**Background**
We are a specialist maker of artificial legs and sell through prosthetic clinics, whose fitters align, adjust and service them. Active above-knee wearers tell the clinics that one fixed length suits neither slopes, rough ground nor sitting. We need a left above-knee leg prosthesis, from thigh socket to foot, with a motorised telescoping shin that the wearer adjusts.

**Goals**
- Change length by at least 30 mm, within 6 s, while a 100 kg wearer stands on both legs.
- Hold any length without power under 1000 N.
- Make 100 full loaded changes on one charge.
- Bend at least 120 degrees for sitting, and swing freely in walking.
- Resist folding with 52 N m when 1000 N comes on a knee bent by 20 degrees.
- Let the fitter tilt foot and socket by at least 5 degrees each way.
- Stay on the limb against a 100 N pull, with a second hold from the wearer's own 25 mm waist belt.

**Constraints**
- 100 legs a year.
- Mass 2.8 kg complete.
- Knee centre 430 mm above the heel's underside, within the length range.
- Foot for a size 27 shoe with a 20 mm heel.
- Limb shape supplied by the clinic for each wearer.
- 1000 N on the ball of the foot, 109 mm ahead of the shin's axis, at every step. Strength is to be proven to ISO 10328 at the 100 kg level before fitting.
- Knee and ankle fit standard 30 mm tube ends and four-sided pyramids with M8 set screws.
- Shortening must leave the 25 mm finger gap of ISO 13854.
- Use from -10 to 50 °C, in rain, dust and sweat.
- Our workshop machines metal and wood, laminates, casts, prints and forms plastics, and works leather and textiles. Suppliers offer castings, forgings, sheet metal, moulding, heat treatment, coatings, electronics and standard hardware.

## Design

**What a step does to the leg**

The ball of the foot gives 1000 N × 0.109 m = 109 N m in the shin. Standing on both legs puts about 490 N on the drive. A braked step asks 52 N m at the knee. I add 15 N m of twist for turning on the foot. The test forces of ISO 10328 exceed 1000 N, so metal carries the weight from ankle to socket mount.

**A motor inside the tube**

Retracted, 189 mm separate the ankle clamp from the knee's lower edge. The sliding overlap needs 128 mm and a suitable gearmotor 99 mm. Stacked, they need 227 mm and do not fit. A motor beside the shin adds at least its own 22 mm to the width. So the motor hangs in a carrier that reaches down into the inner tube.

The inner tube is 7075-T6, 30 mm outside and 25 mm inside. At 109 N m it sees 109,000 × 15 / 20,400 = 80 MPa, too much for a printed plastic tube. It slides in a 7075-T6 barrel on two acetal rings 71.5 mm apart, which each take 109 / 0.0715 = 1.5 kN. Two bronze keys at the sides, where bending stress is least, keep the toes forward. A printed PETG sleeve is only the skin.

**A screw that holds by friction**

A ball screw needs less torque, but it runs back whenever the brake lets go. I choose Tr10x3: its lead angle of 6.4 degrees is below the friction angle of about 10 degrees at a friction of 0.17. The motor's power-off brake stops creep under walking shocks.

The price is efficiency. The screw takes 1.26 N mm per newton, so 0.9 N m gives 714 N, or 680 N after 30 N of wiper drag. The load with ring friction is:
- 490 + 140 = 630 N with the weight 50 mm ahead of the shin.
- 490 + 300 = 790 N with it on the ball of the foot. This needs the short-term limit of 830 N.

The drive does not lift a wearer who stands on this leg alone. Two angular-contact bearings pass the thrust through the carrier into the barrel and spare the gearbox. At 200 rpm the shin moves 10 mm/s.

**A knee that brakes under weight**

A manual lock is safe but does not bend in swing. A four-bar knee is stable near straight, but has no brake torque once the load passes behind its centre. I use a single axis with a brake that body weight closes.

The head rocks on a pin 20.5 mm ahead of the knee shaft. At 52 N m the 1000 N load passes 52 mm behind the shaft, so 72.5 mm behind the pin. A wedge 10.5 mm from the pin then presses on the clamp's jaw with 72.5 / 10.5 × 1000 N = 6.9 kN. The jaw closes a bronze sleeve on the 16 mm shaft. I estimate that this holds 52 N m from a friction of 0.14; dry bronze should give about 0.35. Oil would make it slip, so the shaft stays dry. Rain or sweat could also let the wearer fall, so a closed rubber gaiter must cover the knee from fork to socket mount, with the cable moved out round it, at some cost in mass, bend and free swing. The brake has to be tested with it after rain and dust.

Disc springs set the load at which braking starts. The wedge moves 2.3 mm on an 11 degree slope and takes up 0.45 mm of play and wear. The clamp is 42CrMo4 and the head titanium, Ti-6Al-4V; lever, wedge, shaft and pin are heat-treated 420. The fork is 7075-T6, and a six-lobed spline stops the shaft turning in it.

A spring in the shin pushes a rod and helps the knee straighten, with 53 N when straight and about 105 N at most. The rod passes dead centre just under 75 degrees, so the knee stays bent in sitting. A spring plunger adds swing friction.

**Ankle, foot and alignment**

A jointed ankle adds a bearing and stops to a leg that is already heavy. I use a solid ankle: a maple keel to the ball, a rubber toe strip beyond it, a foam heel wedge and a foam foot. An M10 bolt with a 30 mm washer holds the titanium pyramid plate.

Titanium pyramids sit below the ankle clamp and above the knee. Four M8 screws tilt each joint by 7 degrees. Past 3 degrees at the socket, the fitter needs a longer screw on the side that goes in.

**A socket that also houses the electrics**

The shin has no room for a 60 × 44 mm board and a 56 × 30 × 17 mm battery. They go on a drawer under the limb's bowl, behind a gasketed hatch. Two bulkheads stiffen the opening.

Each limb differs, so the PA12 socket is powder printed from the clinic's shape; a lamination would need a new form for each wearer and separate bay walls. The print is porous, so it is sanded, sealed with epoxy and lacquered. A one-way valve gives suction. A leather strap and steel hanger take the waist belt.

**Making a hundred**

At this volume I turn and mill most metal pieces from bar and block, which keeps bearing seats and keyways close. That asks for tool-sized corner radii and open access. The hatch and knee cap are powder printed, and the sleeve is filament printed standing on its lid. Foot and sole are moulded in foam, because their skin forms in the mould. The silicone grommet is pressed in a small two-part mould. Strap, hanger, hatch gasket and bumpers are flat and are cut.

Bought parts include the gearmotor, bearings, battery, switches, connectors, suction valve, springs of the disc type, plunger, seals and screws.

**One cable past the knee**

A single 4.5 mm cable plugs into the hatch, runs close to the knee axis on the medial side and enters the sleeve through the grommet. It carries motor, brake, encoder and limit switches. The shin moves only while a button is held, after half a second. The limit switches act 2.5 mm before each stop.

**Building and servicing**

The foot is built first, then ankle clamp, shin, knee and socket. In the shin, rings and wiper go in before the drive; the inner tube is run on, then the stop washer and keys are fitted, and the sleeve goes over. For service, ankle clamp, cable, knee, sleeve and keys come off, and the tube is turned off the lead screw once the stop screw is removed. The knee must leave the shin before the extension spring can be reset.

**Check against the brief**

- Length change: met, 35 mm between switch points and 40 mm between stops, where 30 mm is asked.
- Time: met by calculation up to the rated 680 N, 35 / 10 + 0.5 = 4 s; even at 7 mm/s it is 5.5 s of the 6 s allowed. To be tested with the weight on the ball of the foot.
- Lift on both legs: to be tested. On paper it is 790 N against 830 N, a margin of 5% that cold grease could use up.
- Holding 1000 N unpowered: met at the expected friction of 0.17, but not shown below about 0.11, which fresh PTFE grease could reach. The motor's brake must then hold up to 1000 N × 3 mm / (2π × 53) = 9 N mm, which its supplier has to confirm; creep in walking is to be tested.
- Charge: to be tested. 1350 A s, with a quarter kept back, over 3.0 A × 4 s gives 112 changes on paper, but cold or a slower shin lowers that.
- Bend: to be tested with the gaiter, which bunches up behind the knee; the bare knee reaches 135 degrees. Free swing is to be tested too.
- Knee brake at 52 N m: to be tested, since it rests on dry friction.
- Tilt: met, 7 degrees at both joints against 5, with the longer screw at the socket past 3 degrees.
- Hold on the limb: 100 N needs about 6 kPa. To be tested; each socket is leak-tested at 20 kPa. The hanger's 27 mm slot takes the belt.
- Volume: met, with no process that needs more than 100 a year.
- Mass: missed, about 3.03 kg against 2.8 kg. Steel brake parts and a drive sized for standing cause it. Pyramid plate and knee head are titanium, at a higher price, since steel would add 0.16 kg; what else must go to save 0.23 kg and the gaiter's own mass has to be worked out.
- Knee height: met, 412 to 452 mm above the heel, which includes 430 mm.
- Shoe: met, foot 268 mm long with a 20 mm heel rise.
- Limb shape: met by printing each socket to it.
- Toe load and ISO 10328: to be tested. Outside that load path, an extension spring of plain wire would be only an estimated 1.14 times under its fatigue limit. A break in mid-stride could trip the wearer, so it is coiled from VDSiCr valve-spring wire and shot-peened, and has to be proven in a life test.
- Standard fittings: met at knee and ankle, with 30 mm tube clamps and M8 set screws on four-sided pyramids.
- Finger gap: met, 26 mm fully retracted; ISO 13854 needs 25 mm.
- Weather: missed, since rain and sweat can reach the knee brake. How the gaiter folds at 120 degrees, seals on fork and socket mount and lets the cable pass outside has to be worked out. The whole leg is then to be tested in rain, dust, heat and cold. O-rings guard the sleeve, but the felt at its mouth only wipes, so the leg is not for immersion.

The model that follows does not yet have the gaiter. No wearer should get the leg before the gaiter is in and tested, the knee brake has held 52 N m with it, the spring has passed its life test, and the leg's strength is proven to ISO 10328. Would you take the first legs at about 3.03 kg plus the gaiter, or must they wait until more mass is saved?

design.py (build123d, millimetres) builds the pieces and their assembly, and ends with product, the parts list, where each made piece names the folder of its shop programs. Part 1 of 3:

FILE: design.py
"""Left above-knee prosthesis: socket, weight-activated brake knee, motorised telescoping shin and solid-ankle foot."""

import functools
import math

from build123d import *


def sin(degrees):
    return math.sin(math.radians(degrees))


def cos(degrees):
    return math.cos(math.radians(degrees))


def tan(degrees):
    return math.tan(math.radians(degrees))


# ---- Pose and ranges. The toes point to -x and the shin stands on the origin.
TOE_OUT = 10
KNEE_BENT, KNEE_RANGE = 14, 135
BRAKE_RANGE = 0.5  # drawn as play; in use the wedge takes it up, and the head rocks up to 1.5 degrees on the clamp's own spring
STROKE, DRAWN_OUT = 40, 10  # retracted, 26 mm stay open between sleeve and ankle clamp, room for a finger
ALIGN_RANGE, BACK_OFF_TURNS = 7, 4

# ---- Standard modular prosthetic fittings: 30 mm tube, four-sided pyramid on a dome, M8 set screws. Heights count from the dome's centre.
TUBE_D, SLIT, SAW_R = 30, 2, 31.5
DOME_R, PYRAMID_ROOT, PYRAMID_TOP = 28, 26, 37.5
PYRAMID_W, PYRAMID_ROUND, PYRAMID_ANGLE = 16.5, 20.5, 14
CUP_BORE, GRIP_Z, SET_D, SET_PITCH = 29, 32.5, 8, 1.25
GRIP_R = PYRAMID_W / 2 - (PYRAMID_TOP - GRIP_Z) * tan(PYRAMID_ANGLE)
NECK_D, NECK_R, FLANK_LOW = 11.5, 2, 28.3  # the pyramid's neck is turned with a full radius, and the flanks run out above its root
PYRAMID_HALF = PYRAMID_W / 2 - (PYRAMID_TOP - FLANK_LOW) * tan(PYRAMID_ANGLE)
SET_ANGLES = (0, 90, 180, 270)

# ---- Holes: clearance and countersink or counterbore
SUNK_M2, SUNK_M3, PINCH_M5, PINCH_M6, DOWEL_HOLE = (2.2, 4.5), (3.4, 6.72), (5.5, 9), (6.6, 11), 2.98

# ---- Foot. Rows: x, lateral y, medial y, sole z, crest z, seam z, fullness above, fullness below, crest's shift to the medial side.
FOOT_TOP = 100
FOOT_ROWS = [(-184, 0, 22, 12, 17, 14.5, 2.2, 2.2, 0), (-177, -20, 30, 9, 20, 13.5, 2.6, 2.6, 3), (-166, -38, 36, 5, 25, 12, 2.7, 3, 6),
             (-155, -47, 39, 2.5, 31, 10.5, 2.7, 3.5, 10), (-140, -50, 42, 0.5, 38, 9, 2.4, 3.5, 12), (-125, -51, 43, 0, 43, 8.5, 2.2, 3.5, 12),
             (-112, -51, 42, 0, 51, 9, 2.1, 3.5, 11), (-97, -49, 40, 0, 63, 10, 2.1, 3.5, 9), (-82, -46, 38, 2, 76, 12, 2.1, 3.5, 7),
             (-58, -42, 36, 7, 97, 17, 2.2, 3.5, 3), (-38, -40, 36, 12, 117, 25, 2.4, 3.5, 1), (-10, -38, 36, 17, 139, 33, 2.8, 3.2, 0),
             (20, -36, 34, 19, 142, 38, 2.8, 3, 0), (40, -31, 28, 20, 128, 39, 2.6, 3, 0), (49, -26, 23, 21, 112, 39, 2.5, 2.8, 0),
             (55, -21, 18, 23, 94, 39, 2.4, 2.6, 0), (61, -15, 11, 27, 71, 39, 2.3, 2.4, 0), (64, -9, 5, 32, 55, 40, 2.2, 2.2, 0),
             (65, -4, 0, 37, 45, 41, 2, 2, 0)]
SEAM = [(-215, 17), (-195, 15), (-175, 12.5), (-150, 10), (-120, 9), (-90, 11), (-60, 17), (-30, 27.5), (-10, 34), (14, 39)]
HEEL_SEAM_Z = SEAM[-1][1]
# Toes: tip x, middle y, half width, underside z, top z, splay, nail length.
TOES = [(-203, 24, 12, 8, 24, 0, 13), (-200, 5, 8.5, 8, 23, 0, 9), (-194, -10, 8.5, 7, 22, 0, 8), (-186, -25, 8.5, 6, 21, 0, 8), (-176, -38.5, 8.5, 5, 19, -1, 7)]
TOE_LENGTH, NAIL_DEPTH = 54, 0.5
KEEL_TOP = (-49, 47, -28, 27)  # front, back, lateral, medial
KEEL_BASE, KEEL_BASE_Z, KEEL_NOSE = (-114, 50, -26, 28), 19, 7
KEEL_UNDERSIDE = [(-68, KEEL_BASE_Z), (12, 50), (56, 86)]
BOLT_SEAT_Z, BOLT_POCKET_D, FOOT_BOLT, FOOT_WASHER = 67.5, 31, (10, 45), (10.5, 30, 2.5)  # ISO 7093 washer, which spares the maple
BELT_X, BELT_W, BELT_T, BELT_Y = (-158, -80), 40, 3, 1
BELT_SCREWS = [(-101, 1), (-88, -8), (-88, 10)]
WEDGE_X, WEDGE_W = (19, 44), 25
PLATE_L, PLATE_W, PLATE_T, PLATE_CORNER, PLATE_WAIST, PLATE_EDGE = 70, 55, 5, 10, 1.5, 0.8
PLATE_DOME_Z = -5.5
PLATE_SCREWS = [(x, y) for x in (-27, 27) for y in (-13, 13)]
PLATE_DISH_D, PLATE_DISH, PLATE_SUNK = 13, 1, (4.5, 8)
PLATE_HOLE = (12.5, 14.8)  # M10, tapped and drilled; it ends in the dome, 4 mm under the neck
PLATE_BOSS_D, PLATE_HOLLOWS = 15, ((41, 8.5), (36, 11), (31, 13))  # under the dome: diameter and depth

# ---- Ankle clamp adapter, from the dome's centre
BELL_Z, BELL_R, BELL_LIP_R, BELL_ARC = (15.5, 41.5), 29, 25, 22
ADAPTER_D, COLLAR_D, COLLAR_Z, ADAPTER_TOP = 49, 50.5, 74.5, 91.5
TUBE_SEAT_Z, SEAT_T, SEAT_HOLE = 44.5, 3.5, 20
ADAPTER_RELIEF, BELL_RELIEF = (49, 79.5, 45), (37.5, 42)  # between the two lands that hold the tube: from, to, diameter; under its seat: from, diameter
ADAPTER_EAR_X, ADAPTER_EAR_W, COLLAR_EDGE, PINCH_SINK = 28.5, 18, 0.7, 7.5
ADAPTER_SAW = (44.5, 68)  # where the slitting saw stops
ADAPTER_EAR_R = (ADAPTER_TOP - COLLAR_Z) / 2
ANKLE_SET_L, SPOT_D, SPOT_AT = 25, 12, 22.6

# ---- Inner tube, from its lower end
TUBE_L, TUBE_BORE, WEB_Z = 201, 25, 45
NUT_D, NUT_L, NUT_FLANGE_D, NUT_FLANGE, NUT_Z = 16, 20, 22, 2, 45
PIN_Z, PIN_SEAT, NUT_PIN, NUT_PIN_HOLE = 54, 6.4, (4, 8), 4.1  # a set screw pins the nut, so that it can be changed
MAGNET, MAGNET_Z, MAGNET_SEAT, KEYWAY_FLOOR = (5, 1.5), 196, 13.2, 13.4

# ---- Outer shin, from the sleeve's mouth
SLEEVE_D, SLEEVE_L, SLEEVE_LID, BAND_Z = 40, 162.6, 1.6, 76
PRINT_PLAY = 0.3  # a side
SLEEVE_SEAL, SLEEVE_GLAND = (30, 1.5), (32.4, 2.2)  # an O-ring under the lid keeps the rain off motor and board: bore and cord; its room
MOUTH_SEAL, MOUTH_GLAND = (35, 1.5), (15, 17.2, 35.2)  # a second one centres the sleeve's lower end: bore and cord; its groove: from, to, diameter
BARREL_D, BARREL_BORE, BARREL_L, BARREL_NECK, BARREL_BLEND = 37, 30.6, 188, (151, 161), 16
BARREL_WAISTS, WAIST_D, WAIST_RAMP = [(19, 42), (89, 126)], 34.6, 4  # turned down between the rings, the keys and the screws
BARREL_RELIEF = (139.5, 151, 30)  # inside, over the carrier's shoulder: from, to, diameter
OVERLAP = 128  # retracted
RETRACTED_Z = OVERLAP - TUBE_L
WIPER_Z, WIPER_T, WIPER_D = 1.2, 2, 34
RING_Z, RING_H, RING_D, RING_BORE = (4.5, 76), 10, 32.4, TUBE_D + 0.08  # both guide rings sit in the barrel, 71.5 apart at every length
KEY_Z, KEY_L, KEY_W, KEY_HEAD, KEY_SEAT, KEY_TOP, KEY_ANGLES = 59, 14, 6, (33, 9), 17, 18.2, (90, 270)  # the windows end well short of the screws and the upper ring
KEY_SCREWS, KEY_SCREW, KEY_DRAW = [(0, -13.5), (0, 13.5)], (2, 4), 3  # two screws hold each key, and an M3 screw in its middle draws it
LIMIT_BEYOND = 2.5  # the limit switches feel the magnet 5 mm off, so the motor is at rest before each stop
LIMITS_Z = (RETRACTED_Z + MAGNET_Z - STROKE - LIMIT_BEYOND, RETRACTED_Z + MAGNET_Z + LIMIT_BEYOND)
WINDOW_Z, WINDOW_W = (129, 156), 8  # on the barrel's medial side, in the neutral plane: the knee cable and its plugs pass here
CARRIER_LOW, FLANGE_H, STEM_D, STEM_BORE = 11, 8, 24.5, 22.2  # the stem that holds motor and bearings inside the inner tube
CARRIER_H, CARRIER_FLOOR, NOSE_L, CHAMBER_D, COUPLING_SCREW_Z = 14, 2.5, 14.5, 19.5, 8.4  # from the bearings' seat
CARRIER_SCREW_Z, CARRIER_SCREW_ANGLES = OVERLAP + 4.5, (50, 130, 270)  # near the neutral plane
BEARING = (10, 22, 6)  # 71900 angular contact
PAIR, CLIP_D, CLIP_W = 2 * BEARING[2], 23, 1.1
MOTOR_D, MOTOR_L, MOTOR_PILOT, MOTOR_SHAFT, MOTOR_SHAFT_L = 22, 99, 9, 4, 8  # gearhead, motor, brake and encoder
MOTOR_SCREWS = [(7.5 * cos(a), 7.5 * sin(a)) for a in (90, 210, 330)]
MOTOR_SCREW_HOLE = 2.4
LEAD_D, LEAD, LEAD_TOP, LEAD_COLLAR_D, LEAD_COLLAR = 10, 3, 17.3, 13.5, 2.5  # Tr10x3
LEAD_L = CARRIER_LOW - PAIR - (RETRACTED_Z + NUT_Z - STROKE)
LOCK_PITCH = 1
DOG_W, DOG_SLOT, DOG_H, HUB_D, HUB_H, HUB_Z = 2.4, 2.5, 2.5, 10, 5.3, 5.7
SHIN_BOARD, SHIN_BOARD_CORNER, SHIN_PLUG_Z = (7.8, 60, 0.8), 1, 132.8  # a strip under the sleeve, in a channel level with the key's seat; its plug stands in the window
SHIN_BOARD_Z = KEY_Z + (KEY_HEAD[0] + SHIN_BOARD[1]) / 2 + 0.2
CABLE_D, CORES_D, RIBBON_T = 4.5, 3.5, 1.2  # the knee cable, its ten cores without the sheath, and its signal cores side by side
CABLE_IN_Z, CABLE_ANGLE, SHEATH_IN, CABLE_Y = 149, 35, 7, 27  # where the cable meets the sleeve's skin, how steeply, how far its sheath goes in, and how far out it passes the knee
GROMMET_Z, GROMMET, GROMMET_FOOT, GROMMET_FLOOR = 148, (14, 7.6), (18, 7.9), 16.3  # flush with the sleeve: its height; length and width in the sleeve and under it; its underside

# ---- Knee, straight, from its axis
KNEE_BACK, KNEE_UP = 17, 57
FORK_D, FORK_W, FORK_GAP, FORK_FRONT, FRONT_R = 36, 44, 28.8, -34, 55
CONE_Z, CONE_TOP, CONE_ANGLE, CHEEK_LOW, CHEEK_R, CHEEK_TOP, CHEEK_BROW, BROW_X, CHEEK_EDGE = -25.5, -12, 30, -17, 17, 13.5, 30, -7, 1.2
CONE_BLEND, FLOOR_BLEND = 3, 2  # each cheek's root is rounded into the cone outside, and into the floor of the clamp's room inside
LEDGE_X, LEDGE_Z, ROOM_CORNER, REBATE_X, REBATE_Z, REBATE_CORNER, FORK_BORE_Z = -20.5, -7, 4.5, -1, -22.5, 4.2, -28.5
LAND_X, LAND_W, LAND_Z = -29.5, 7.2, -5  # the clamp's nose meets it once the extension bumpers are squeezed by 1 mm; it ends behind the brake screw's head
PLUNGER_ANGLE, PLUNGER_Y, PLUNGER_D, PLUNGER_L, PLUNGER_OUT = 216, 8.5, 8, 20, 1  # swing friction
PLUNGER_MOUTH = (9, 38.5)  # drilled clear, so that the tap starts square: diameter, and how far from the knee's axis
ROD_SLOT_W, ROD_SLOT_X, ROD_SLOT_STEP = 8, (-20.4, -2.3, 5), -27
FORK_EAR, FORK_EAR_R, FORK_EAR_W, FORK_SLIT_Z, FORK_BLANK_R = (6, -48), 6.5, 20, -34, 41
FORK_EAR_BLEND = 15  # seen from above, the ears run smoothly into the tube clamp's thin wall
NOTCH_Z, NOTCH_DEPTH = (-54, -46.5), 4
SHAFT_D, SPLINE_D, SPLINE_ROOT, SPLINE_L = 16, 19.6, 16.2, 7
LOBES, LOBE_R, LOBE_BLEND, SPLINE_PLAY = 6, 2.1, 1.6, 0.02
SHAFT_CAP, PIVOT_CAP = (20.5, 2.2, 8, 11), (14.6, 2.4, 5, 8)  # diameter, thickness, thread, stem
CLAMP_W, CLAMP_R, CLAMP_CREST, NOTCH_X = 26.5, 16.2, 19.5, -4
LINER_D, LINER_SLIT, CLAMP_SLIT_X, CLAMP_SLIT, CLAMP_SLOT, CLAMP_SLOT_W = 18, 1.5, -13, 1, ((-6.3, 4.3), (-12, 7)), 3
BAND_T, BAND_BLEND = 2, 3.1  # the thin band at the clamp's back, on which its jaw hinges
CROWN, CROWN_R, CROWN_FLOOR, CHANNEL_W, CHANNEL_FLOOR, CHANNEL_R = (-10.6, 15.2), 15, 14.3, 16, 14.8, 2.6  # where the wedge presses the jaw, and the room for its tail
TAPER_ANGLE, TAPER_X, TAPER_W, TAPER_T, TAPER_TRAVEL = 11, (-11, -7.8, -6, 4.5), 14, 4, 2.3  # the wedge: nose, end of its slope, start and end of its tail
NOSE_X, NOSE_Z, STOP_Z, LUG_R, LUG_W = -37.5, -4, 11, 7, 12
PIVOT, PIN_D, BUSH_D = (-20.5, 19.5), 8, 10
PAD_T, BENT_PAD = 3, (7, 5.5)
STRAIGHT_PAD, PAD_AT, PAD_POCKET = (14, 7.5), (-28, 8.7), 2
HEAD_X, HEAD_DOME_Z, RIM_D, RIM_Z, HEAD_W, HEAD_BACK = -18, 17.5, 41, 33, 28, -5.5
EAR_GAP, EAR_W, APRON_X, EAR_ROOF, HEAD_HOLES = 12.4, 22, -29.3, 27.1, (6.5, 8)
HEAD_POCKET = (-12.5, 34.5)  # over the lug: its back and its roof
LEVER_R, LEVER_X, LEVER_LOW, LEVER_GAP, LEVER_EYE = 7, (-12.5, 4.5), 20.7, EAR_W + 0.2, PIN_D + 0.2
LEVER_TOP = PIVOT[1] + LEVER_R
LEVER_SCREWS, PLAY_X, PLAY_SLOT = [(-9, -7), (-9, 7)], 1, 4.5
DIMPLE, DIMPLE_D, DIMPLE_DEPTH = (0, (LEVER_LOW + LEVER_TOP) / 2), 4.5, 0.3
BRAKE_X, BRAKE_SEAT_Z, BRAKE_SCREW_L, BRAKE_HOLES, LOCK_HOLE = -33, 9, 16, (8.4, 3.8), (4.5, 6)
BRAKE_SLOT = 1.2  # the brake screw swings forward with the head, and is free for 5 degrees
DISC, DISCS, BRAKE_SPRING_L = (8, 3.2, 0.5), 15, 9.5  # DIN 2093 disc springs in series, 10.5 long when free: 170 N as set, 0 to 280 N by the screw
CAP_W, CAP_CREASE, CAP_TIP_X, CAP_STEP = 34, -33, NOSE_X - 0.7, (-34, 28.5)
CAP_SCREW_X, CAP_SCREW_Z = -43.3, 23
CAP_ROWS = [(-12.5, -39.6, 6), (-10.5, -41, 10), (-8, -42.5, 13), (-4, -44.5, 16), (2, -46.2, 17), (8, -46.4, 17), (16, -45.6, 17), (24, -44, 17), (29, -42, 17), (31, -39.5, 17)]  # z, front, half width
CAP_SPOT, CAP_SPOT_D, CAP_SPOT_ANGLE = (-40.6, 12.3, 8.5), 6, 136  # a shallow round face on each side of the cap
CRANK_R, CRANK_ANGLE, CRANK_PIN_D, CRANK_SLOT_W, CRANK_SLOT_R = 13, -35, 3, 4.4, 9.8  # dead centre at 74 degrees of bend, past the top of the swing
ROD_L, ROD_D, ROD_T, ROD_END_R, ROD_EYE = 37.5, 3, 4, 3, CRANK_PIN_D + 0.05
GUIDE_D, GUIDE_BORE, GUIDE_L, GUIDE_FLANGE, GUIDE_FLARE, PLUG_D, PLUG_H = 24.6, 22.4, 55, 3.5, (26.4, 4.5), 22, 4
PISTON_TOP, PISTON_L, PISTON_CROWN, PISTON_BORE, PISTON_CONE = 2.5, 14, 4.5, 20, 120  # from the centre of the rod's ball
PISTON_PLAY = 0.1  # a side: room for the bore's anodising and for the acetal to swell when warm
PISTON_SEAL, PISTON_GROOVE = (19.5, 1.5), (-3, -1, 19.8)  # O-ring: bore and cord; its groove: from, to, diameter
KNEE_SPRING = dict(wire=2, outer=19.5, active_coils=8.5, free_length=57.5)  # 53 N and 1 N m with the knee straight, 105 N at most; 350 to 660 MPa a step, so it is of valve-spring wire, shot-peened: plain wire would be only 1.14 times under its fatigue limit

# ---- Socket, from the receiver's shoulder. Rows: z, front x, back x, half width.
RECEIVER_Z, RECEIVER_R, KNEE_SET_L, RECEIVER_SINK = (21.2, 35.5), (18.9, 21), 14, (10.8, 13.8)  # the set screws' countersinks: diameter, and how far from the pyramid
ANCHOR_THREAD, ANCHOR_THREAD_L = 36, 10  # M36x1.5
ANCHOR_D, ANCHOR_H, ANCHOR_RELIEF = 46, 21.5, (11, 15.5, 36.6)  # behind the thread: from, to, diameter
ANCHOR_BOLT, ANCHOR_EAR_X, ANCHOR_EAR_W, ANCHOR_EAR_H, ANCHOR_BLEND = (-22.6, 6.8), -28, 20, 13, 1
ANCHOR_CHIN, ANCHOR_EAR_EDGE = 5, 2
ANCHOR_TRIM = [(-14, 0), (-14.5, 4.5, 4), (-20.5, 11.3, 5)]  # the shell's edge behind and over the bolt: x, z, radius
SLIT_END_D = 4  # the slit runs up through the top, and ends in a drilled hole on the axis
POSTS, POST_D = [(11.5 * cos(a), 11.5 * sin(a)) for a in (45, 135, 225, 315)], 12
BACKING, BACKING_X, BACKING_CORNER = (66, 42, 5), 4, 8  # it reaches from bulkhead to bulkhead
SOCKET_ROWS = [(0.5, -24.5, 28, 25), (5, -25.5, 34, 29), (10, -28.5, 39, 34), (17, -38, 47, 41), (24, -46, 54, 47), (34, -54, 62, 54), (47, -61, 69, 60),
               (65, -67, 76, 65), (85, -71, 82, 69), (112, -73, 88, 73), (182, -73, 99, 80), (227, -73, 106, 84), (246, -73, 112, 85),
               (257, -73, 118, 85), (277, -73, 115, 85), (302, -73, 108, 84), (345, -73, 98, 82)]
SOCKET_WALL, SOCKET_FLOOR = 3, 27
BRIM, BRIM_SLOPE, BRIM_ROUND = [(-110, 332), (-75, 325), (-35, 302), (5, 280), (50, 264), (110, 256)], 0.2, 1.3  # y, z
BOWL_Z = (84, 135)  # the limb's room: its bottom, and where it joins the wall
VALVE_AT, VALVE_BOSS_D, VALVE_SEAT, VALVE_THREAD = (110, 76, 132), 30, (24, 6, 1.5), 20  # angle, radius and height of its boss; its seat ring: diameter, length, flange
# The ischial seat and the rolled medial edge take the wearer's weight. Rows: z, and how far the wall swells inward at the back and on the medial side
SEAT_ROWS = [(191, 0, 0), (203, 0, 0), (214, 0.2, 0.1), (223, 1.6, 0.7), (231, 6, 2.6), (238, 13, 5.8), (244, 18, 7.8), (249, 19, 8), (253, 17, 6.8), (256, 12, 4.6), (258, 6, 2.2), (261, 1.5, 0.5), (267, 0, 0)]
BAY_TOP, BAY_FRAME = 113, 8  # the electrics' room under the limb
VENT, VENT_PLUG = (35.5, 20.7, 17), (3, 5)  # it breathes through a porous plug, which keeps water out: its place; diameter and length
BULKHEADS, WINDOW_Y = ((-1, 3.5, 26, 66), (1, 3, 38, 58)), -14  # before and behind the drawer, from the floor to the bowl: side, thickness, and height and middle of the window by which the powder leaves
GUSSET_Y, GUSSET_T, GUSSET_TOP = (-12, 12), 4, 50  # from the front bulkhead to the wall
HATCH_X, HATCH_Y, HATCH_Z, HATCH, OPENING = 4, 31, 55, (92, 56, 16), (68, 43, 8)  # on the medial side: width, height, corner
HATCH_SCREWS, HATCH_FOOT, PANEL_T = [(HATCH_X + way * 41, HATCH_Z) for way in (-1, 1)], 4, 2
GASKET_W, GASKET_T, GASKET_DEPTH = 4, 3, 2
BUTTON_D, BUTTON_WELL, SWITCH_WELL, JACK_WELL = 10, 20, (26, 19), 17
BUTTONS, STOP_SWITCH, JACK = [(HATCH_X + way * 22, 46, 45) for way in (-1, 1)], (HATCH_X - 13, 52, 67), (HATCH_X + 17, 54, 67)  # each at the floor of its well
OUTLET, OUTLET_D, OUTLET_WELL, OUTLET_TILT = (HATCH_X, 51.5, 45), 12, 21, 35  # the knee cable's receptacle, M12x1, between the buttons; tilted, so that plug and cable lie along the skin
OUTLET_FRONT, OUTLET_BACK, ELBOW = 4, 14, (15, 28)  # from the well's floor; the plug's elbow: how far out and how far down
DRAWER_Y, DRAWER_Z, DRAWER_FLOOR, DRAWER_WALL, DRAWER_EDGE = -2, 34, 2, 1.6, 2
BATTERY, BOARD, BOARD_LIFT = (56, 30, 17), (60, 44, 1.6), 4
DRAWER_TOP = DRAWER_Z + DRAWER_FLOOR + BATTERY[2] + PRINT_PLAY + DRAWER_WALL
BOARD_CORNER, BOARD_HOLE, BOARD_PILOT = 2, 2.7, 1.7
BOARD_HOLES = [(x, y) for x in (-26.5, 26.5) for y in (-18.5, 18.5)]
PLUGS = dict(battery=(-15, -17.5), stop=(-15, 17), buttons=(0, 17.5), charge=(14, 17.5), shin=(25, 0))  # on the board
STUD, STRAP_FACE, STRAP_ANGLE = (37, 265), -86.5, 15.3
STRAP_W, STRAP_T, STRAP_L, STRAP_POINT, STRAP_HOLE = 24, 2.5, 243, 23, 3.5
STRAP_CREASE, CREASE = 8.5, 0.3  # a fine line along each edge: from the middle; its width and depth
STRAP_HOLES = [22, *(54 + 21.2 * k for k in range(8))]
HANGER_T, HANGER_SCREW, HANGER_SLOT = 1.5, 24, 42  # above the stud


# ---- Sketches and lofts
def outline(steps, plane=Plane.XY):
    """A closed outline. A step is a corner (u, v), with a third number for its radius (negative: a chamfer), or the radius of an arc between its neighbours (positive: bulging to the left)."""
    with BuildSketch(plane) as sketch:
        with BuildLine():
            here, radius = steps[0][:2], None
            for step in [*steps[1:], steps[0]]:
                if isinstance(step, tuple):
                    RadiusArc(here, step[:2], radius) if radius else Line(here, step[:2])
                    here, radius = step[:2], None
                else:
                    radius = step
        make_face()
        for u, v, size in (s for s in steps if isinstance(s, tuple) and len(s) == 3):
            corner = sketch.vertices().sort_by_distance((u, v, 0))[0]
            fillet(corner, size) if size > 0 else chamfer(corner, -size)
    return sketch.sketch


def half_section(steps):
    """Half of a turned piece's section: radius and height."""
    return outline(steps, Plane.XZ)


def ring_section(bore, outside, height, edge=0.3):
    return half_section([(bore / 2, 0, -edge), (outside / 2, 0, -edge), (outside / 2, height, -edge), (bore / 2, height, -edge)])


def on_dome(r=None, z=None):
    """The point of the standard dome at this radius or height."""
    return (math.sqrt(DOME_R**2 - z**2), z) if r is None else (r, math.sqrt(DOME_R**2 - r**2))


def blend(rows, count):
    """Rows at even steps, on curves that pass through the given ones and never overshoot them."""
    steps = [math.hypot(b[0] - a[0], max(abs(v - u) for u, v in zip(a[1:5], b[1:5]))) for a, b in zip(rows, rows[1:])]
    rates = [[(v - u) / h for u, v in zip(a, b)] for a, b, h in zip(rows, rows[1:], steps)]
    slopes = [rates[0], *([2 * p * q / (p + q) if p * q > 0 else 0 for p, q in zip(a, b)] for a, b in zip(rates, rates[1:])), rates[-1]]
    out = []
    for i in range(count):
        s, k = i * sum(steps) / (count - 1), 0
        while k < len(steps) - 1 and s > steps[k]:
            s, k = s - steps[k], k + 1
        t, h = s / steps[k], steps[k]
        out.append([(1 + 2 * t) * (1 - t) ** 2 * a + t * (1 - t) ** 2 * h * p + t * t * (3 - 2 * t) * b + t * t * (t - 1) * h * q
                    for a, b, p, q in zip(rows[k], rows[k + 1], slopes[k], slopes[k + 1])])
    return out


def closed_curve(points):
    return Face(Wire([Edge.make_spline(points, periodic=True, parameters=list(range(len(points) + 1)))]))


def foot_section(x, y0, y1, z0, z1, mid, above, below, shift, count=28):
    points = []
    for k in range(count):
        c, s = cos(360 * (k + 0.5) / count - 90), sin(360 * (k + 0.5) / count - 90)
        norm = (abs(c) ** (above if s > 0 else below) + abs(s) ** (above if s > 0 else below)) ** (1 / (above if s > 0 else below))
        c, s = c / norm, s / norm
        points.append(Vector(x, (y0 + y1) / 2 + (y1 - y0) / 2 * c + shift * (1 - c * c) * max(s, 0), mid + s * (z1 - mid if s > 0 else mid - z0)))
    return closed_curve(points)


def oval(z, x0, x1, y0, y1, count=20):
    return closed_curve([Vector((x0 + x1) / 2 + (x1 - x0) / 2 * cos(a), (y0 + y1) / 2 + (y1 - y0) / 2 * sin(a), z) for a in (90 + 360 * k / count for k in range(count))])


def facing(point, way):
    """A place at this point whose z axis points that way."""
    return Location(Plane(origin=point, z_dir=way))


def radial(angle, r, z):
    return facing((r * cos(angle), r * sin(angle), z), (cos(angle), sin(angle), 0))


def set_screw_way(angle):
    return Vector(cos(angle) * cos(PYRAMID_ANGLE), sin(angle) * cos(PYRAMID_ANGLE), -sin(PYRAMID_ANGLE))


def set_screw_place(angle, out):
    """On the axis of a set screw, this far out from the pyramid's face."""
    return facing(Vector(GRIP_R * cos(angle), GRIP_R * sin(angle), GRIP_Z) + set_screw_way(angle) * out, set_screw_way(angle))


UP, DOWN = (Align.CENTER, Align.CENTER, Align.MIN), (Align.CENTER, Align.CENTER, Align.MAX)


def drilled(d, depth):
    """A blind hole with a drill's point, down from the origin."""
    with BuildPart() as hole:
        revolve(half_section([(0, 0), (d / 2, 0), (d / 2, -depth), (0, -depth - d / 2 / tan(70))]), Axis.Z)
    return hole.part


def countersunk(d, head, depth, clear=0.0):
    """A through hole with a 90 degree countersink, down from the origin, and room for the head above it."""
    with BuildPart() as hole:
        top = [(0, clear), (head / 2, clear)] if clear else [(0, 0)]
        revolve(half_section([*top, (head / 2, 0), (d / 2, (d - head) / 2), (d / 2, -depth), (0, -depth)]), Axis.Z)
    return hole.part


def pyramid_flanks():
    """What is cut from a round stud to leave the standard pyramid."""
    with BuildPart() as waste:
        for angle in SET_ANGLES:
            flank = [(PYRAMID_HALF, FLANK_LOW), (PYRAMID_ROUND, FLANK_LOW), (PYRAMID_ROUND, PYRAMID_TOP), (PYRAMID_W / 2, PYRAMID_TOP)]
            extrude(outline(flank, Plane.XZ.rotated((0, 0, angle))), PYRAMID_ROUND, both=True)
    return waste.part


def dome_steps(edge, z):
    """The half section from the dome's edge up to the top of the pyramid's stud; z is the dome's centre."""
    flat, stud, centre = on_dome(z=PYRAMID_ROOT)[0], PYRAMID_ROUND / 2 - 0.5, NECK_D / 2 + NECK_R
    r, above = centre - NECK_R * cos(45), PYRAMID_ROOT + z + NECK_R * (1 + sin(45))
    return [(edge[0], edge[1] + z), -DOME_R, (flat, PYRAMID_ROOT + z), (centre, PYRAMID_ROOT + z), NECK_R, (r, above), (stud, above + stud - r),
            (stud, PYRAMID_TOP + z, -0.5), (0, PYRAMID_TOP + z)]


def ear_plan(d, x, width, blend_r):
    """A ring's outline with clamp ears that reach to x."""
    with BuildSketch() as plan:
        Circle(d / 2)
        with Locations((x / 2, 0)):
            Rectangle(abs(x), width)
        fillet(plan.vertices().filter_by(lambda v: abs(abs(v.Y) - width / 2) < 0.01 and abs(v.X) < d / 2), blend_r)
    return plan.sketch


# ---- Foot
def toe(tip, y, half, low, top, splay):
    mid = (low + top) / 2 - 1
    rows = [(tip + run, y + splay * run / 20 - half * f, y + splay * run / 20 + half * f, mid - (mid - low) * f - sink, mid + (top - mid) * f + rise, mid - sink, 2.3, 2.5, 0)
            for run, f, rise, sink in ((0, 0.15, 0, 0), (1, 0.45, 0, 0), (3.5, 0.74, -0.5, 0), (8, 0.94, -1, 0), (14, 1, 0, 0), (26, 1, 2.5, 1), (40, 0.9, 5.5, 1), (TOE_LENGTH, 0.55, 7, 0))]
    with BuildPart() as digit:
        loft([foot_section(*row, count=16) for row in blend(rows, 14)])
    return digit.part


@functools.cache
def foot_skin():
    with BuildPart() as skin:
        loft([foot_section(*row) for row in blend(FOOT_ROWS, 36)])
        split(bisect_by=Plane.XY.offset(FOOT_TOP), keep=Keep.BOTTOM)
        for *sizes, nail in TOES:
            digit = toe(*sizes)
            tip, y, half, _, top, _ = sizes
            with BuildPart(mode=Mode.PRIVATE) as bed:
                with BuildSketch(Plane.XY.offset(top - 6)):
                    with Locations((tip + 4 + nail / 2, y)):
                        RectangleRounded(nail, half * 1.15, half * 0.36)
                extrude(amount=10)
                add(Pos(0, 0, -NAIL_DEPTH) * digit, mode=Mode.SUBTRACT)
            add(digit)
            add(bed.part, mode=Mode.SUBTRACT)
    return skin.part


def below_seam(lift=0.0):
    """All that lies under the seam between foot and sole."""
    with BuildPart() as below:
        with BuildSketch(Plane.XZ):
            with BuildLine():
                Spline([(x, z + lift) for x, z in SEAM], tangents=((1, -0.1), (1, 0)))
                Polyline((SEAM[-1][0], HEEL_SEAM_Z + lift), (120, HEEL_SEAM_Z + lift), (120, -40), (-260, -40), (-260, SEAM[0][1] + lift), (SEAM[0][0], SEAM[0][1] + lift))
            make_face()
        extrude(amount=100, both=True)
    return below.part


@functools.cache
def keel_body():
    with BuildPart() as keel:
        loft([oval(KEEL_BASE_Z, *KEEL_BASE), oval(KEEL_BASE_Z + KEEL_NOSE, *KEEL_BASE), oval(FOOT_TOP, *KEEL_TOP)], ruled=True)
        (x0, z0), (x1, z1) = KEEL_UNDERSIDE[0], KEEL_UNDERSIDE[-1]
        extrude(outline([*KEEL_UNDERSIDE, (x1, 0), (x0, 0)], Plane.XZ), 50, both=True, mode=Mode.SUBTRACT)
    return keel.part


def keel_screws():
    """Where the plate's screws enter the keel, which is turned out under it."""
    return [(x * cos(TOE_OUT) + y * sin(TOE_OUT), y * cos(TOE_OUT) - x * sin(TOE_OUT)) for x, y in PLATE_SCREWS]


KEEL_BOLT_HOLE, PLATE_PILOT, BELT_PILOT = 11, (2.8, 21), (2.1, 9.5)


def make_keel():
    with BuildPart() as keel:
        add(keel_body())
        Cylinder(KEEL_BOLT_HOLE / 2, FOOT_TOP, align=UP, mode=Mode.SUBTRACT)
        Cylinder(BOLT_POCKET_D / 2, BOLT_SEAT_Z, align=UP, mode=Mode.SUBTRACT)
        with Locations(*((x, y, FOOT_TOP) for x, y in keel_screws())):
            add(drilled(*PLATE_PILOT), mode=Mode.SUBTRACT)
        with Locations(*(facing((x, y, KEEL_BASE_Z), (0, 0, -1)) for x, y in BELT_SCREWS)):
            add(drilled(*BELT_PILOT), mode=Mode.SUBTRACT)
    return keel.part


def belting_plan():
    x0, x1 = BELT_X
    return outline([(x0, BELT_Y - BELT_W / 2, 16), (x1, BELT_Y - BELT_W / 2, 3), (x1, BELT_Y + BELT_W / 2, 3), (x0, BELT_Y + BELT_W / 2, 12)])


def make_toe_belting():
    with BuildPart() as belt:
        extrude(belting_plan(), BELT_T)
        with Locations(*BELT_SCREWS):
            Hole(1.6)
    return belt.part


def heel_slope(x):
    (x0, z0), (x1, z1) = KEEL_UNDERSIDE[1:]
    return z0 + (x - x0) * (z1 - z0) / (x1 - x0)


def wedge_side():
    x0, x1 = WEDGE_X
    return [(x0, HEEL_SEAM_Z), (x1, HEEL_SEAM_Z), (x1, heel_slope(x1)), (x0, heel_slope(x0))]


def make_heel_wedge():
    with BuildPart() as wedge:
        extrude(outline(wedge_side(), Plane.XZ), WEDGE_W / 2, both=True)
    return wedge.part


@functools.cache
def foot_insert():
    """The keel with its belting, as it stands in the mould."""
    with BuildPart() as insert:
        add(keel_body())
        extrude(Pos(0, 0, KEEL_BASE_Z - BELT_T) * belting_plan(), BELT_T)
    return insert.part


@functools.cache
def foot_pockets():
    """The rooms for the heel wedge and the foot bolt."""
    (x0, _), (x1, _), (_, z1), (_, z0) = wedge_side()
    with BuildPart() as pockets:
        extrude(outline([(x0, 20), (x1, 20), (x1, z1), (x0, z0)], Plane.XZ), WEDGE_W / 2, both=True)
        Cylinder(BOLT_POCKET_D / 2, BOLT_SEAT_Z, align=UP)
    return pockets.part


@functools.cache
def make_foot_body():
    with BuildPart() as foot:
        add(foot_skin())
        add(below_seam(), mode=Mode.SUBTRACT)
        add(foot_insert(), mode=Mode.SUBTRACT)
        add(foot_pockets(), mode=Mode.SUBTRACT)
    return foot.part


@functools.cache
def make_sole():
    with BuildPart() as sole:
        add(foot_skin())
        add(below_seam(), mode=Mode.INTERSECT)
        Cylinder(BOLT_POCKET_D / 2, BOLT_SEAT_Z, align=UP, mode=Mode.SUBTRACT)
    return sole.part


PLUG_Z, BOLT_PLUG_H = 19.5, 25


def make_bolt_plug():
    with BuildPart() as plug:
        Cylinder(BOLT_POCKET_D / 2 + 0.7, BOLT_PLUG_H, align=UP)
    return plug.part


def plate_section():
    reach = math.hypot(PLATE_L / 2 - PLATE_CORNER, PLATE_W / 2 - PLATE_CORNER) + PLATE_CORNER + 0.5
    tapped, drilled_to = PLATE_HOLE
    return half_section([(0, drilled_to + 4.25 / tan(70)), (4.25, drilled_to), (4.25, tapped), (5, tapped), (5, 0, -0.6), (reach, 0), (reach, PLATE_T),
                         *dome_steps(on_dome(z=PLATE_T - PLATE_DOME_Z), PLATE_DOME_Z)])


def plate_plan():
    x, y = PLATE_L / 2, PLATE_W / 2
    with BuildSketch() as plan:
        RectangleRounded(PLATE_L, PLATE_W, PLATE_CORNER)
        with Locations((0, y - PLATE_WAIST + 120), (0, PLATE_WAIST - y - 120)):
            Circle(120, mode=Mode.SUBTRACT)
        with Locations((x - 2 * PLATE_WAIST + 25, 0), (2 * PLATE_WAIST - x - 25, 0)):
            Circle(25, mode=Mode.SUBTRACT)
    return plan.sketch


def make_pyramid_plate():  # at the toe load its neck sees 200 MPa a step, on 140 from the set screws; annealed Ti-6Al-4V yields at 830 and endures about 500
    with BuildPart() as plate:
        revolve(plate_section(), Axis.Z)
        extrude(plate_plan(), PYRAMID_TOP, mode=Mode.INTERSECT)
        chamfer(plate.faces().sort_by(Axis.Z)[0].outer_wire().edges(), PLATE_EDGE)
        add(Pos(0, 0, PLATE_DOME_Z) * pyramid_flanks(), mode=Mode.SUBTRACT)
        with Locations(*((x, y, PLATE_T - PLATE_DISH) for x, y in PLATE_SCREWS)):
            Cylinder(PLATE_DISH_D / 2, 10, align=UP, mode=Mode.SUBTRACT)
            add(countersunk(*PLATE_SUNK, PLATE_T), mode=Mode.SUBTRACT)
        for d, depth in PLATE_HOLLOWS:
            with BuildSketch():
                Circle(d / 2)
                Circle(PLATE_BOSS_D / 2, mode=Mode.SUBTRACT)
            extrude(amount=depth, mode=Mode.SUBTRACT)
    return plate.part


# ---- Ankle
def adapter_section():
    reach = math.hypot(ADAPTER_EAR_X + ADAPTER_EAR_R, ADAPTER_EAR_W / 2) + 0.4
    seat, (low, high, relief), (under, hollow) = TUBE_SEAT_Z - SEAT_T, ADAPTER_RELIEF, BELL_RELIEF
    return half_section([on_dome(z=BELL_Z[0]), (BELL_LIP_R, BELL_Z[0]), -BELL_ARC, (ADAPTER_D / 2, BELL_Z[1]), (ADAPTER_D / 2, COLLAR_Z), (reach, COLLAR_Z),
                         (reach, ADAPTER_TOP), (TUBE_D / 2, ADAPTER_TOP, -0.8), (TUBE_D / 2, high), (relief / 2, high), (relief / 2, low), (TUBE_D / 2, low),
                         (TUBE_D / 2, TUBE_SEAT_Z), (SEAT_HOLE / 2, TUBE_SEAT_Z), (SEAT_HOLE / 2, seat), (hollow / 2, seat), (hollow / 2, under), (CUP_BORE / 2, under), on_dome(CUP_BORE / 2), DOME_R])


def collar_plan():
    return ear_plan(COLLAR_D, ADAPTER_EAR_X + ADAPTER_EAR_R, ADAPTER_EAR_W, 3.5)


def make_clamp_adapter():
    bolt_z = ADAPTER_TOP - ADAPTER_EAR_R
    with BuildPart() as adapter:
        revolve(adapter_section(), Axis.Z)
        with BuildSketch(Plane.XY.offset(COLLAR_Z)):
            Circle(50)
            add(collar_plan(), mode=Mode.SUBTRACT)
        extrude(amount=2 * ADAPTER_EAR_R, mode=Mode.SUBTRACT)
        chamfer(adapter.faces().sort_by(Axis.Z)[-1].outer_wire().edges(), COLLAR_EDGE)
        x = ADAPTER_EAR_X
        extrude(outline([(x, COLLAR_Z), (50, COLLAR_Z), (50, ADAPTER_TOP), (x, ADAPTER_TOP), ADAPTER_EAR_R, (x + ADAPTER_EAR_R, bolt_z), ADAPTER_EAR_R], Plane.XZ),
                ADAPTER_EAR_W, both=True, mode=Mode.SUBTRACT)
        with BuildSketch(Plane.XZ):
            with Locations((ADAPTER_SAW[0], ADAPTER_SAW[1] + SAW_R)):
                SlotCenterToCenter(2 * SAW_R, 2 * SAW_R, rotation=90)
        extrude(amount=SLIT / 2, both=True, mode=Mode.SUBTRACT)
        with Locations(facing((x, 0, bolt_z), (0, 1, 0))):
            Cylinder(PINCH_M6[0] / 2, ADAPTER_EAR_W / 2, align=UP, mode=Mode.SUBTRACT)
            Cylinder(3, ADAPTER_EAR_W / 2, align=DOWN, mode=Mode.SUBTRACT)
        with Locations(facing((x, ADAPTER_EAR_W / 2, bolt_z), (0, 1, 0))):
            Cylinder(PINCH_M6[1] / 2, 20, align=UP, mode=Mode.SUBTRACT)
        with Locations(facing((x, -ADAPTER_EAR_W / 2, bolt_z), (0, -1, 0))):
            add(countersunk(6, PINCH_SINK, 2, clear=2), mode=Mode.SUBTRACT)
        with Locations(*(set_screw_place(a, SPOT_AT) for a in SET_ANGLES)):
            add(countersunk(SET_D, SPOT_D, SPOT_AT, clear=3), mode=Mode.SUBTRACT)
    return adapter.part


# ---- Shin
def inner_tube_section():
    r, bore, floor = TUBE_D / 2 - 0.015, TUBE_BORE / 2, NUT_Z + NUT_L - NUT_FLANGE
    return half_section([(bore, 0, -0.5), (r, 0, -0.5), (r, TUBE_L, -0.8), (bore, TUBE_L, -0.5), (bore, floor), (NUT_D / 2, floor),
                         (NUT_D / 2, WEB_Z + (TUBE_BORE - NUT_D) / 2 / tan(70)), (bore, WEB_Z)])


def key_plan(length, width, plane):
    with BuildSketch(plane) as plan:
        SlotOverall(length, width, rotation=90)
    return plan.sketch


def side_plane(angle, r, z):
    """Looks outward at this angle, with its y axis up."""
    return Plane((r * cos(angle), r * sin(angle), z), x_dir=(-sin(angle), cos(angle), 0), z_dir=(cos(angle), sin(angle), 0))


def window_plan(low, high, r=0.0):
    """A slot of the window's width on the medial side."""
    return key_plan(high - low, WINDOW_W, side_plane(90, r, (low + high) / 2))


KEYWAY_L, KEYWAY_W, KEYWAY_Z = 2 * KEY_SCREWS[1][1] + STROKE + 3, KEY_W + 0.05, KEY_Z - RETRACTED_Z + STROKE / 2  # the screws' tips run in it too


def make_inner_tube():  # a 30 x 2.5 pylon, anodised red; a printed tube would bear neither the clamp nor the toe load
    with BuildPart() as tube:
        revolve(inner_tube_section(), Axis.Z)
        for angle in KEY_ANGLES:
            extrude(key_plan(KEYWAY_L, KEYWAY_W, side_plane(angle, KEYWAY_FLOOR, KEYWAY_Z)), 5, mode=Mode.SUBTRACT)
        with Locations(radial(90, 0, PIN_Z)):
            Cylinder(NUT_PIN[0] / 2, TUBE_D, align=UP, mode=Mode.SUBTRACT)
        with Locations(radial(90, MAGNET_SEAT, MAGNET_Z)):
            Cylinder(MAGNET[0] / 2 + 0.05, 5, align=UP, mode=Mode.SUBTRACT)
    return tube.part


def guide_ring_section():
    return ring_section(RING_BORE, RING_D, RING_H - 0.2)


def make_guide_ring():  # slit, to be curled into its groove; 0.09 of play on the anodised tube
    with BuildPart() as ring:
        revolve(guide_ring_section(), Axis.Z)
        Box(SLIT, RING_D, 2 * RING_H, align=(Align.CENTER, Align.MIN, Align.CENTER), mode=Mode.SUBTRACT)
    return ring.part


def lead_nut_section():
    r, neck = NUT_D / 2 - 0.015, NUT_L - NUT_FLANGE
    return half_section([(LEAD_D / 2, 0, -0.4), (r, 0, -0.8), (r, neck), (NUT_FLANGE_D / 2, neck), (NUT_FLANGE_D / 2, NUT_L, -0.4), (LEAD_D / 2, NUT_L, -0.4)])


def make_lead_nut():  # Tr10x3
    with BuildPart() as nut:
        revolve(lead_nut_section(), Axis.Z)
        with Locations(radial(90, PIN_SEAT, PIN_Z - NUT_Z)):
            Cylinder(NUT_PIN_HOLE / 2, 5, align=UP, mode=Mode.SUBTRACT)
    return nut.part


KEY_REACH, KEY_PLAY = KEY_SEAT - KEYWAY_FLOOR - 0.1, 0.03


def make_guide_key():  # two keep the toes forward, with 0.08 of play: 55 MPa on their flanks at 15 N m, 185 at 50
    with BuildPart() as key:
        extrude(key_plan(KEY_L - KEY_PLAY, KEY_W - KEY_PLAY, Plane.XY), -KEY_REACH)
        extrude(key_plan(*(size - 0.1 for size in KEY_HEAD), Plane.XY), KEY_TOP - KEY_SEAT)
        with Locations((0, 0, KEY_TOP - KEY_SEAT)):
            Hole(KEY_DRAW / 2)
            with Locations(*KEY_SCREWS):
                add(countersunk(*SUNK_M2, KEY_REACH), mode=Mode.SUBTRACT)
    return key.part


BARREL_GROOVES = [(WIPER_Z, WIPER_Z + WIPER_T, WIPER_D), *((z, z + RING_H, RING_D) for z in RING_Z)]  # from, to, diameter

def barrel_section():
    r, bore, spigot, seat = BARREL_D / 2, BARREL_BORE / 2, TUBE_D / 2 - 0.015, OVERLAP + FLANGE_H
    grooves = [corner for low, high, d in BARREL_GROOVES[::-1] for corner in ((bore, high), (d / 2, high), (d / 2, low), (bore, low))]
    low, high, d = BARREL_RELIEF
    relief = [(TUBE_BORE / 2, high), (d / 2, high), (d / 2, low), (TUBE_BORE / 2, low)]
    waists = [corner for low, high in BARREL_WAISTS for corner in ((r, low), (WAIST_D / 2, low + WAIST_RAMP), (WAIST_D / 2, high - WAIST_RAMP), (r, high))]
    low, high, d = MOUTH_GLAND
    return half_section([(bore, 0, -0.4), (r, 0, -0.3), (r, low), (d / 2, low), (d / 2, high), (r, high), *waists, (r, BARREL_NECK[0]), BARREL_BLEND, (spigot, BARREL_NECK[1]), (spigot, BARREL_L, -0.6), (TUBE_BORE / 2, BARREL_L, -0.5),
                         *relief, (TUBE_BORE / 2, seat), (TUBE_D / 2, seat), (TUBE_D / 2, OVERLAP + 1.5), (bore, OVERLAP + 1), *grooves])


CARRIER_SCREW_R = BARREL_D / 2 - 0.4


def make_shin_barrel():  # the sleeve's metal core; its top is a standard 30 mm tube end
    with BuildPart() as barrel:
        revolve(barrel_section(), Axis.Z)
        for angle in KEY_ANGLES:
            extrude(key_plan(KEY_L, KEY_W, side_plane(angle, 0, KEY_Z)), BARREL_D, mode=Mode.SUBTRACT)
            extrude(key_plan(*KEY_HEAD, side_plane(angle, KEY_SEAT, KEY_Z)), 5, mode=Mode.SUBTRACT)
            with Locations(side_plane(angle, 0, KEY_Z)), Locations(*KEY_SCREWS):
                Cylinder(KEY_SCREW[0] / 2, BARREL_D, align=UP, mode=Mode.SUBTRACT)
        extrude(window_plan(*WINDOW_Z), BARREL_D, mode=Mode.SUBTRACT)
        extrude(window_plan(KEY_Z, WINDOW_Z[0] + 2 * WINDOW_W, KEY_SEAT), 5, mode=Mode.SUBTRACT)  # the shin board's channel
        with Locations(*(radial(a, CARRIER_SCREW_R, CARRIER_SCREW_Z) for a in CARRIER_SCREW_ANGLES)):
            add(countersunk(SUNK_M3[0], SUNK_M3[1] + 1, 6).moved(Pos(0, 0, 0.5)), mode=Mode.SUBTRACT)
    return barrel.part


SLEEVE_BORE = BARREL_D + 2 * PRINT_PLAY


def make_sleeve():  # sits on two O-rings between the barrel's neck and the knee, and slides off over the tube end once the cable is out
    r, bore, lid = SLEEVE_D / 2, SLEEVE_BORE / 2, SLEEVE_L - SLEEVE_LID
    gland, skirt = SLEEVE_GLAND[0] / 2, lid - SLEEVE_GLAND[1]
    with BuildPart() as sleeve:
        revolve(half_section([(bore, 0, -0.4), (r, 0), (r, BAND_Z - 3), (r + 0.2, BAND_Z - 1), (r + 0.2, BAND_Z + 1), (r, BAND_Z + 3), (r, SLEEVE_L, -0.4), (TUBE_D / 2 + PRINT_PLAY, SLEEVE_L),
                              (TUBE_D / 2 + PRINT_PLAY, lid), (gland, lid), (gland, skirt, -0.4), (bore, skirt)]), Axis.Z)
        extrude(key_plan(*GROMMET, side_plane(90, 0, GROMMET_Z)), SLEEVE_D, mode=Mode.SUBTRACT)  # for the grommet
    return sleeve.part


CABLE_IN = Pos(0, SLEEVE_D / 2, CABLE_IN_Z) * Rot(-CABLE_ANGLE, 0, 0)  # z runs up along the cable
GROMMET_BORE = CABLE_D - 0.3


def grommet_body():
    """The grommet without its bore, about the cable's axis."""
    with BuildPart() as body:
        for size, d in ((GROMMET, SLEEVE_D), (GROMMET_FOOT, SLEEVE_BORE)):
            with BuildPart():
                extrude(key_plan(*size, side_plane(90, GROMMET_FLOOR, GROMMET_Z)), SLEEVE_D)
                Cylinder(d / 2, SLEEVE_L, align=UP, mode=Mode.INTERSECT)
        add(CABLE_IN.inverse() * body.part, mode=Mode.REPLACE)
    return body.part


def make_grommet():  # grips the cable and lays it along the knee; its foot snaps under the sleeve's wall, and keys the sleeve to the barrel's window
    with BuildPart() as grommet:
        add(grommet_body())
        Cylinder(GROMMET_BORE / 2, 2 * GROMMET_FOOT[0], mode=Mode.SUBTRACT)
    return grommet.part


def bare_board(size, corner, holes=()):
    with BuildPart() as board:
        with BuildSketch():
            RectangleRounded(*size[:2], corner)
            for hole in holes:
                with Locations(hole):
                    Circle(BOARD_HOLE / 2, mode=Mode.SUBTRACT)
        extrude(amount=size[2])
    return board.part


def make_shin_board():  # carries the two Hall limit switches
    return bare_board(SHIN_BOARD, SHIN_BOARD_CORNER)


def make_wiper_seal():  # squeezed by an eighth between tube and barrel
    with BuildPart() as wiper:
        with BuildSketch():
            Circle(WIPER_D / 2)
            Circle(TUBE_D / 2 - 0.3, mode=Mode.SUBTRACT)
        extrude(amount=WIPER_T)
    return wiper.part


FLANGE_Z = OVERLAP - CARRIER_LOW


def carrier_section():
    r, seat, floor, top = TUBE_D / 2 - 0.025, BEARING[1] / 2, CARRIER_H - CARRIER_FLOOR, FLANGE_Z + FLANGE_H
    return half_section([(seat, -NOSE_L, -0.3), (STEM_D / 2, -NOSE_L, -0.4), (STEM_D / 2, FLANGE_Z), (r, FLANGE_Z, -0.3), (r, top, -0.6), (STEM_BORE / 2, top, -0.5), (STEM_BORE / 2, CARRIER_H),
                         (MOTOR_PILOT / 2, CARRIER_H), (MOTOR_PILOT / 2, floor), (CHAMBER_D / 2, floor), (CHAMBER_D / 2, 0), (seat, 0),
                         (seat, -PAIR), (CLIP_D / 2, -PAIR), (CLIP_D / 2, -PAIR - CLIP_W), (seat, -PAIR - CLIP_W)])


def make_bearing_carrier():  # passes the wearer's weight from the screw up to the barrel's shoulder; groove for a DIN 472 22 x 1 circlip
    with BuildPart() as carrier:
        revolve(carrier_section(), Axis.Z)
        with Locations(*((x, y, CARRIER_H) for x, y in MOTOR_SCREWS)):
            Cylinder(MOTOR_SCREW_HOLE / 2, CARRIER_FLOOR, align=DOWN, mode=Mode.SUBTRACT)
        with Locations(*(radial(a, 0, CARRIER_SCREW_Z - CARRIER_LOW) for a in CARRIER_SCREW_ANGLES)):
            Cylinder(1.5, TUBE_D, align=UP, mode=Mode.SUBTRACT)
        with Locations(radial(270, 0, COUPLING_SCREW_Z)):
            Cylinder(SUNK_M3[0] / 2, TUBE_D, align=UP, mode=Mode.SUBTRACT)
        extrude(window_plan(*(z - CARRIER_LOW for z in WINDOW_Z)), TUBE_D, mode=Mode.SUBTRACT)
    return carrier.part


LEAD_RELIEF, LOCK_RELIEF, LEAD_END_HOLE = (-7, -LEAD_COLLAR, 6.3), (PAIR - 2, PAIR - 0.3, 8.6), (9.5, 12)  # from, to, diameter; tapped, drilled
LEAD_RELIEF_R = 1.5  # the screw bends with the shin at each step, so the relief under its collar has round corners


def lead_screw_section():
    r = LEAD_D / 2
    tapped, drilled_to = (depth - LEAD_L for depth in LEAD_END_HOLE)
    return half_section([(0, drilled_to + 1.65 / tan(70)), (1.65, drilled_to), (1.65, tapped), (2, tapped), (2, -LEAD_L, -0.4), (r, -LEAD_L, -1), (r, LEAD_RELIEF[0]), (LEAD_RELIEF[2] / 2, LEAD_RELIEF[0], LEAD_RELIEF_R),
                         (LEAD_RELIEF[2] / 2, -LEAD_COLLAR, LEAD_RELIEF_R), (LEAD_COLLAR_D / 2, -LEAD_COLLAR, -0.3), (LEAD_COLLAR_D / 2, 0), (r, 0), (r, LOCK_RELIEF[0]), (LOCK_RELIEF[2] / 2, LOCK_RELIEF[0]),
                         (LOCK_RELIEF[2] / 2, LOCK_RELIEF[1]), (r, LOCK_RELIEF[1]), (r, LEAD_TOP, -0.6), (0, LEAD_TOP)])


def make_lead_screw():  # Tr10x3 below the collar, M10x1 for the lock nut
    with BuildPart() as screw:
        revolve(lead_screw_section(), Axis.Z)
        with Locations((0, 0, LEAD_TOP)):
            Box(2 * LEAD_D, DOG_SLOT, DOG_H, align=DOWN, mode=Mode.SUBTRACT)
    return screw.part


STOP_WASHER_T = 3


def make_stop_washer():  # ends the stroke against the nut
    with BuildPart() as washer:
        revolve(half_section([(4.48, 0), (LEAD_COLLAR_D / 2, 0, -0.3), (LEAD_COLLAR_D / 2, STOP_WASHER_T), (2.25, STOP_WASHER_T), (2.25, 2.23)]), Axis.Z)
    return washer.part


def coupling_section():
    return half_section([(MOTOR_SHAFT / 2, -DOG_H), (4.2, -DOG_H, -0.3), (4.2, 0), (HUB_D / 2, 0), (HUB_D / 2, HUB_H, -0.3), (MOTOR_SHAFT / 2, HUB_H, -0.3)])


def make_coupling():  # two dogs drive the screw's slot and pass no thrust
    with BuildPart() as coupling:
        revolve(coupling_section(), Axis.Z)
        with Locations((0, DOG_W / 2 + HUB_D / 2, 0), (0, -DOG_W / 2 - HUB_D / 2, 0)):
            Box(2 * HUB_D, HUB_D, DOG_H, align=DOWN, mode=Mode.SUBTRACT)
        with Locations(radial(270, 0, COUPLING_SCREW_Z - HUB_Z)):
            Cylinder(1.5, HUB_D, align=UP, mode=Mode.SUBTRACT)
    return coupling.part


# ---- Knee
def cone_r(z):
    return FORK_D / 2 + (z - CONE_Z) * tan(CONE_ANGLE)


def fork_section(front=False):
    """The turned blank, about the tube's axis; at the front the cone runs on up."""
    r, (x, z) = FORK_D / 2, FORK_EAR
    ear = math.hypot(x + FORK_EAR_R + KNEE_BACK, FORK_EAR_W / 2) + 0.4
    top = CONE_TOP if front else CHEEK_LOW
    root = (cone_r(top), top) if front else (cone_r(top), top, CONE_BLEND)
    return half_section([(0, FORK_BORE_Z), (TUBE_D / 2, FORK_BORE_Z), (TUBE_D / 2, -KNEE_UP, -0.6), (r, -KNEE_UP, -0.4), (r, z - FORK_EAR_R), (ear, z - FORK_EAR_R), (ear, z + FORK_EAR_R),
                         (r, z + FORK_EAR_R, 2), (r, CONE_Z, 4), root, (FORK_BLANK_R, top), (FORK_BLANK_R, CHEEK_TOP), (0, CHEEK_TOP)])


def cheek_side():
    """A cheek from the side, run out past the fork's front and down into the cone."""
    heel = (CHEEK_R * cos(-38), CHEEK_R * sin(-38))
    crown = (math.sqrt(CHEEK_R**2 - CHEEK_TOP**2), CHEEK_TOP)
    foot = (heel[0] + (CONE_Z - heel[1]) * tan(38), CONE_Z)
    return outline([(BROW_X - CHEEK_BROW, CONE_Z), foot, heel, -CHEEK_R, (*crown, 9), (BROW_X, CHEEK_TOP), -CHEEK_BROW, (BROW_X - CHEEK_BROW, CHEEK_TOP - CHEEK_BROW)], Plane.XZ)


def fork_front():
    """The fork from above: its front is crowned from cheek to cheek, and so thins the tube clamp where it flexes."""
    with BuildSketch(Plane.XY.offset(-KNEE_UP)) as plan:
        with Locations((FORK_FRONT + FRONT_R, 0)):
            Circle(FRONT_R)
    return plan.sketch


def room_plan(front, floor, corner, back=30):
    """One step of the room between the cheeks."""
    return outline([(front, -FORK_GAP / 2, corner), (back, -FORK_GAP / 2), (back, FORK_GAP / 2), (front, FORK_GAP / 2, corner)], Plane.XY.offset(floor))


def spline(plane, play=0.0):
    """Six round lobes. Their steep flanks take the brake's torque without bursting the cheek, and none lies under its thin top."""
    with BuildSketch(plane) as lobes:
        Circle(SPLINE_ROOT / 2 - play)
        with PolarLocations(SPLINE_D / 2 - LOBE_R, LOBES):
            Circle(LOBE_R - play)
        fillet(lobes.vertices().filter_by(lambda v: Vector(v).length < SPLINE_ROOT / 2 + 0.01), LOBE_BLEND + play)
    return lobes.sketch


def plunger_place(r):
    """On the friction plunger's axis, this far from the knee's."""
    return facing((r * cos(PLUNGER_ANGLE), PLUNGER_Y, r * sin(PLUNGER_ANGLE)), (cos(PLUNGER_ANGLE), 0, sin(PLUNGER_ANGLE)))
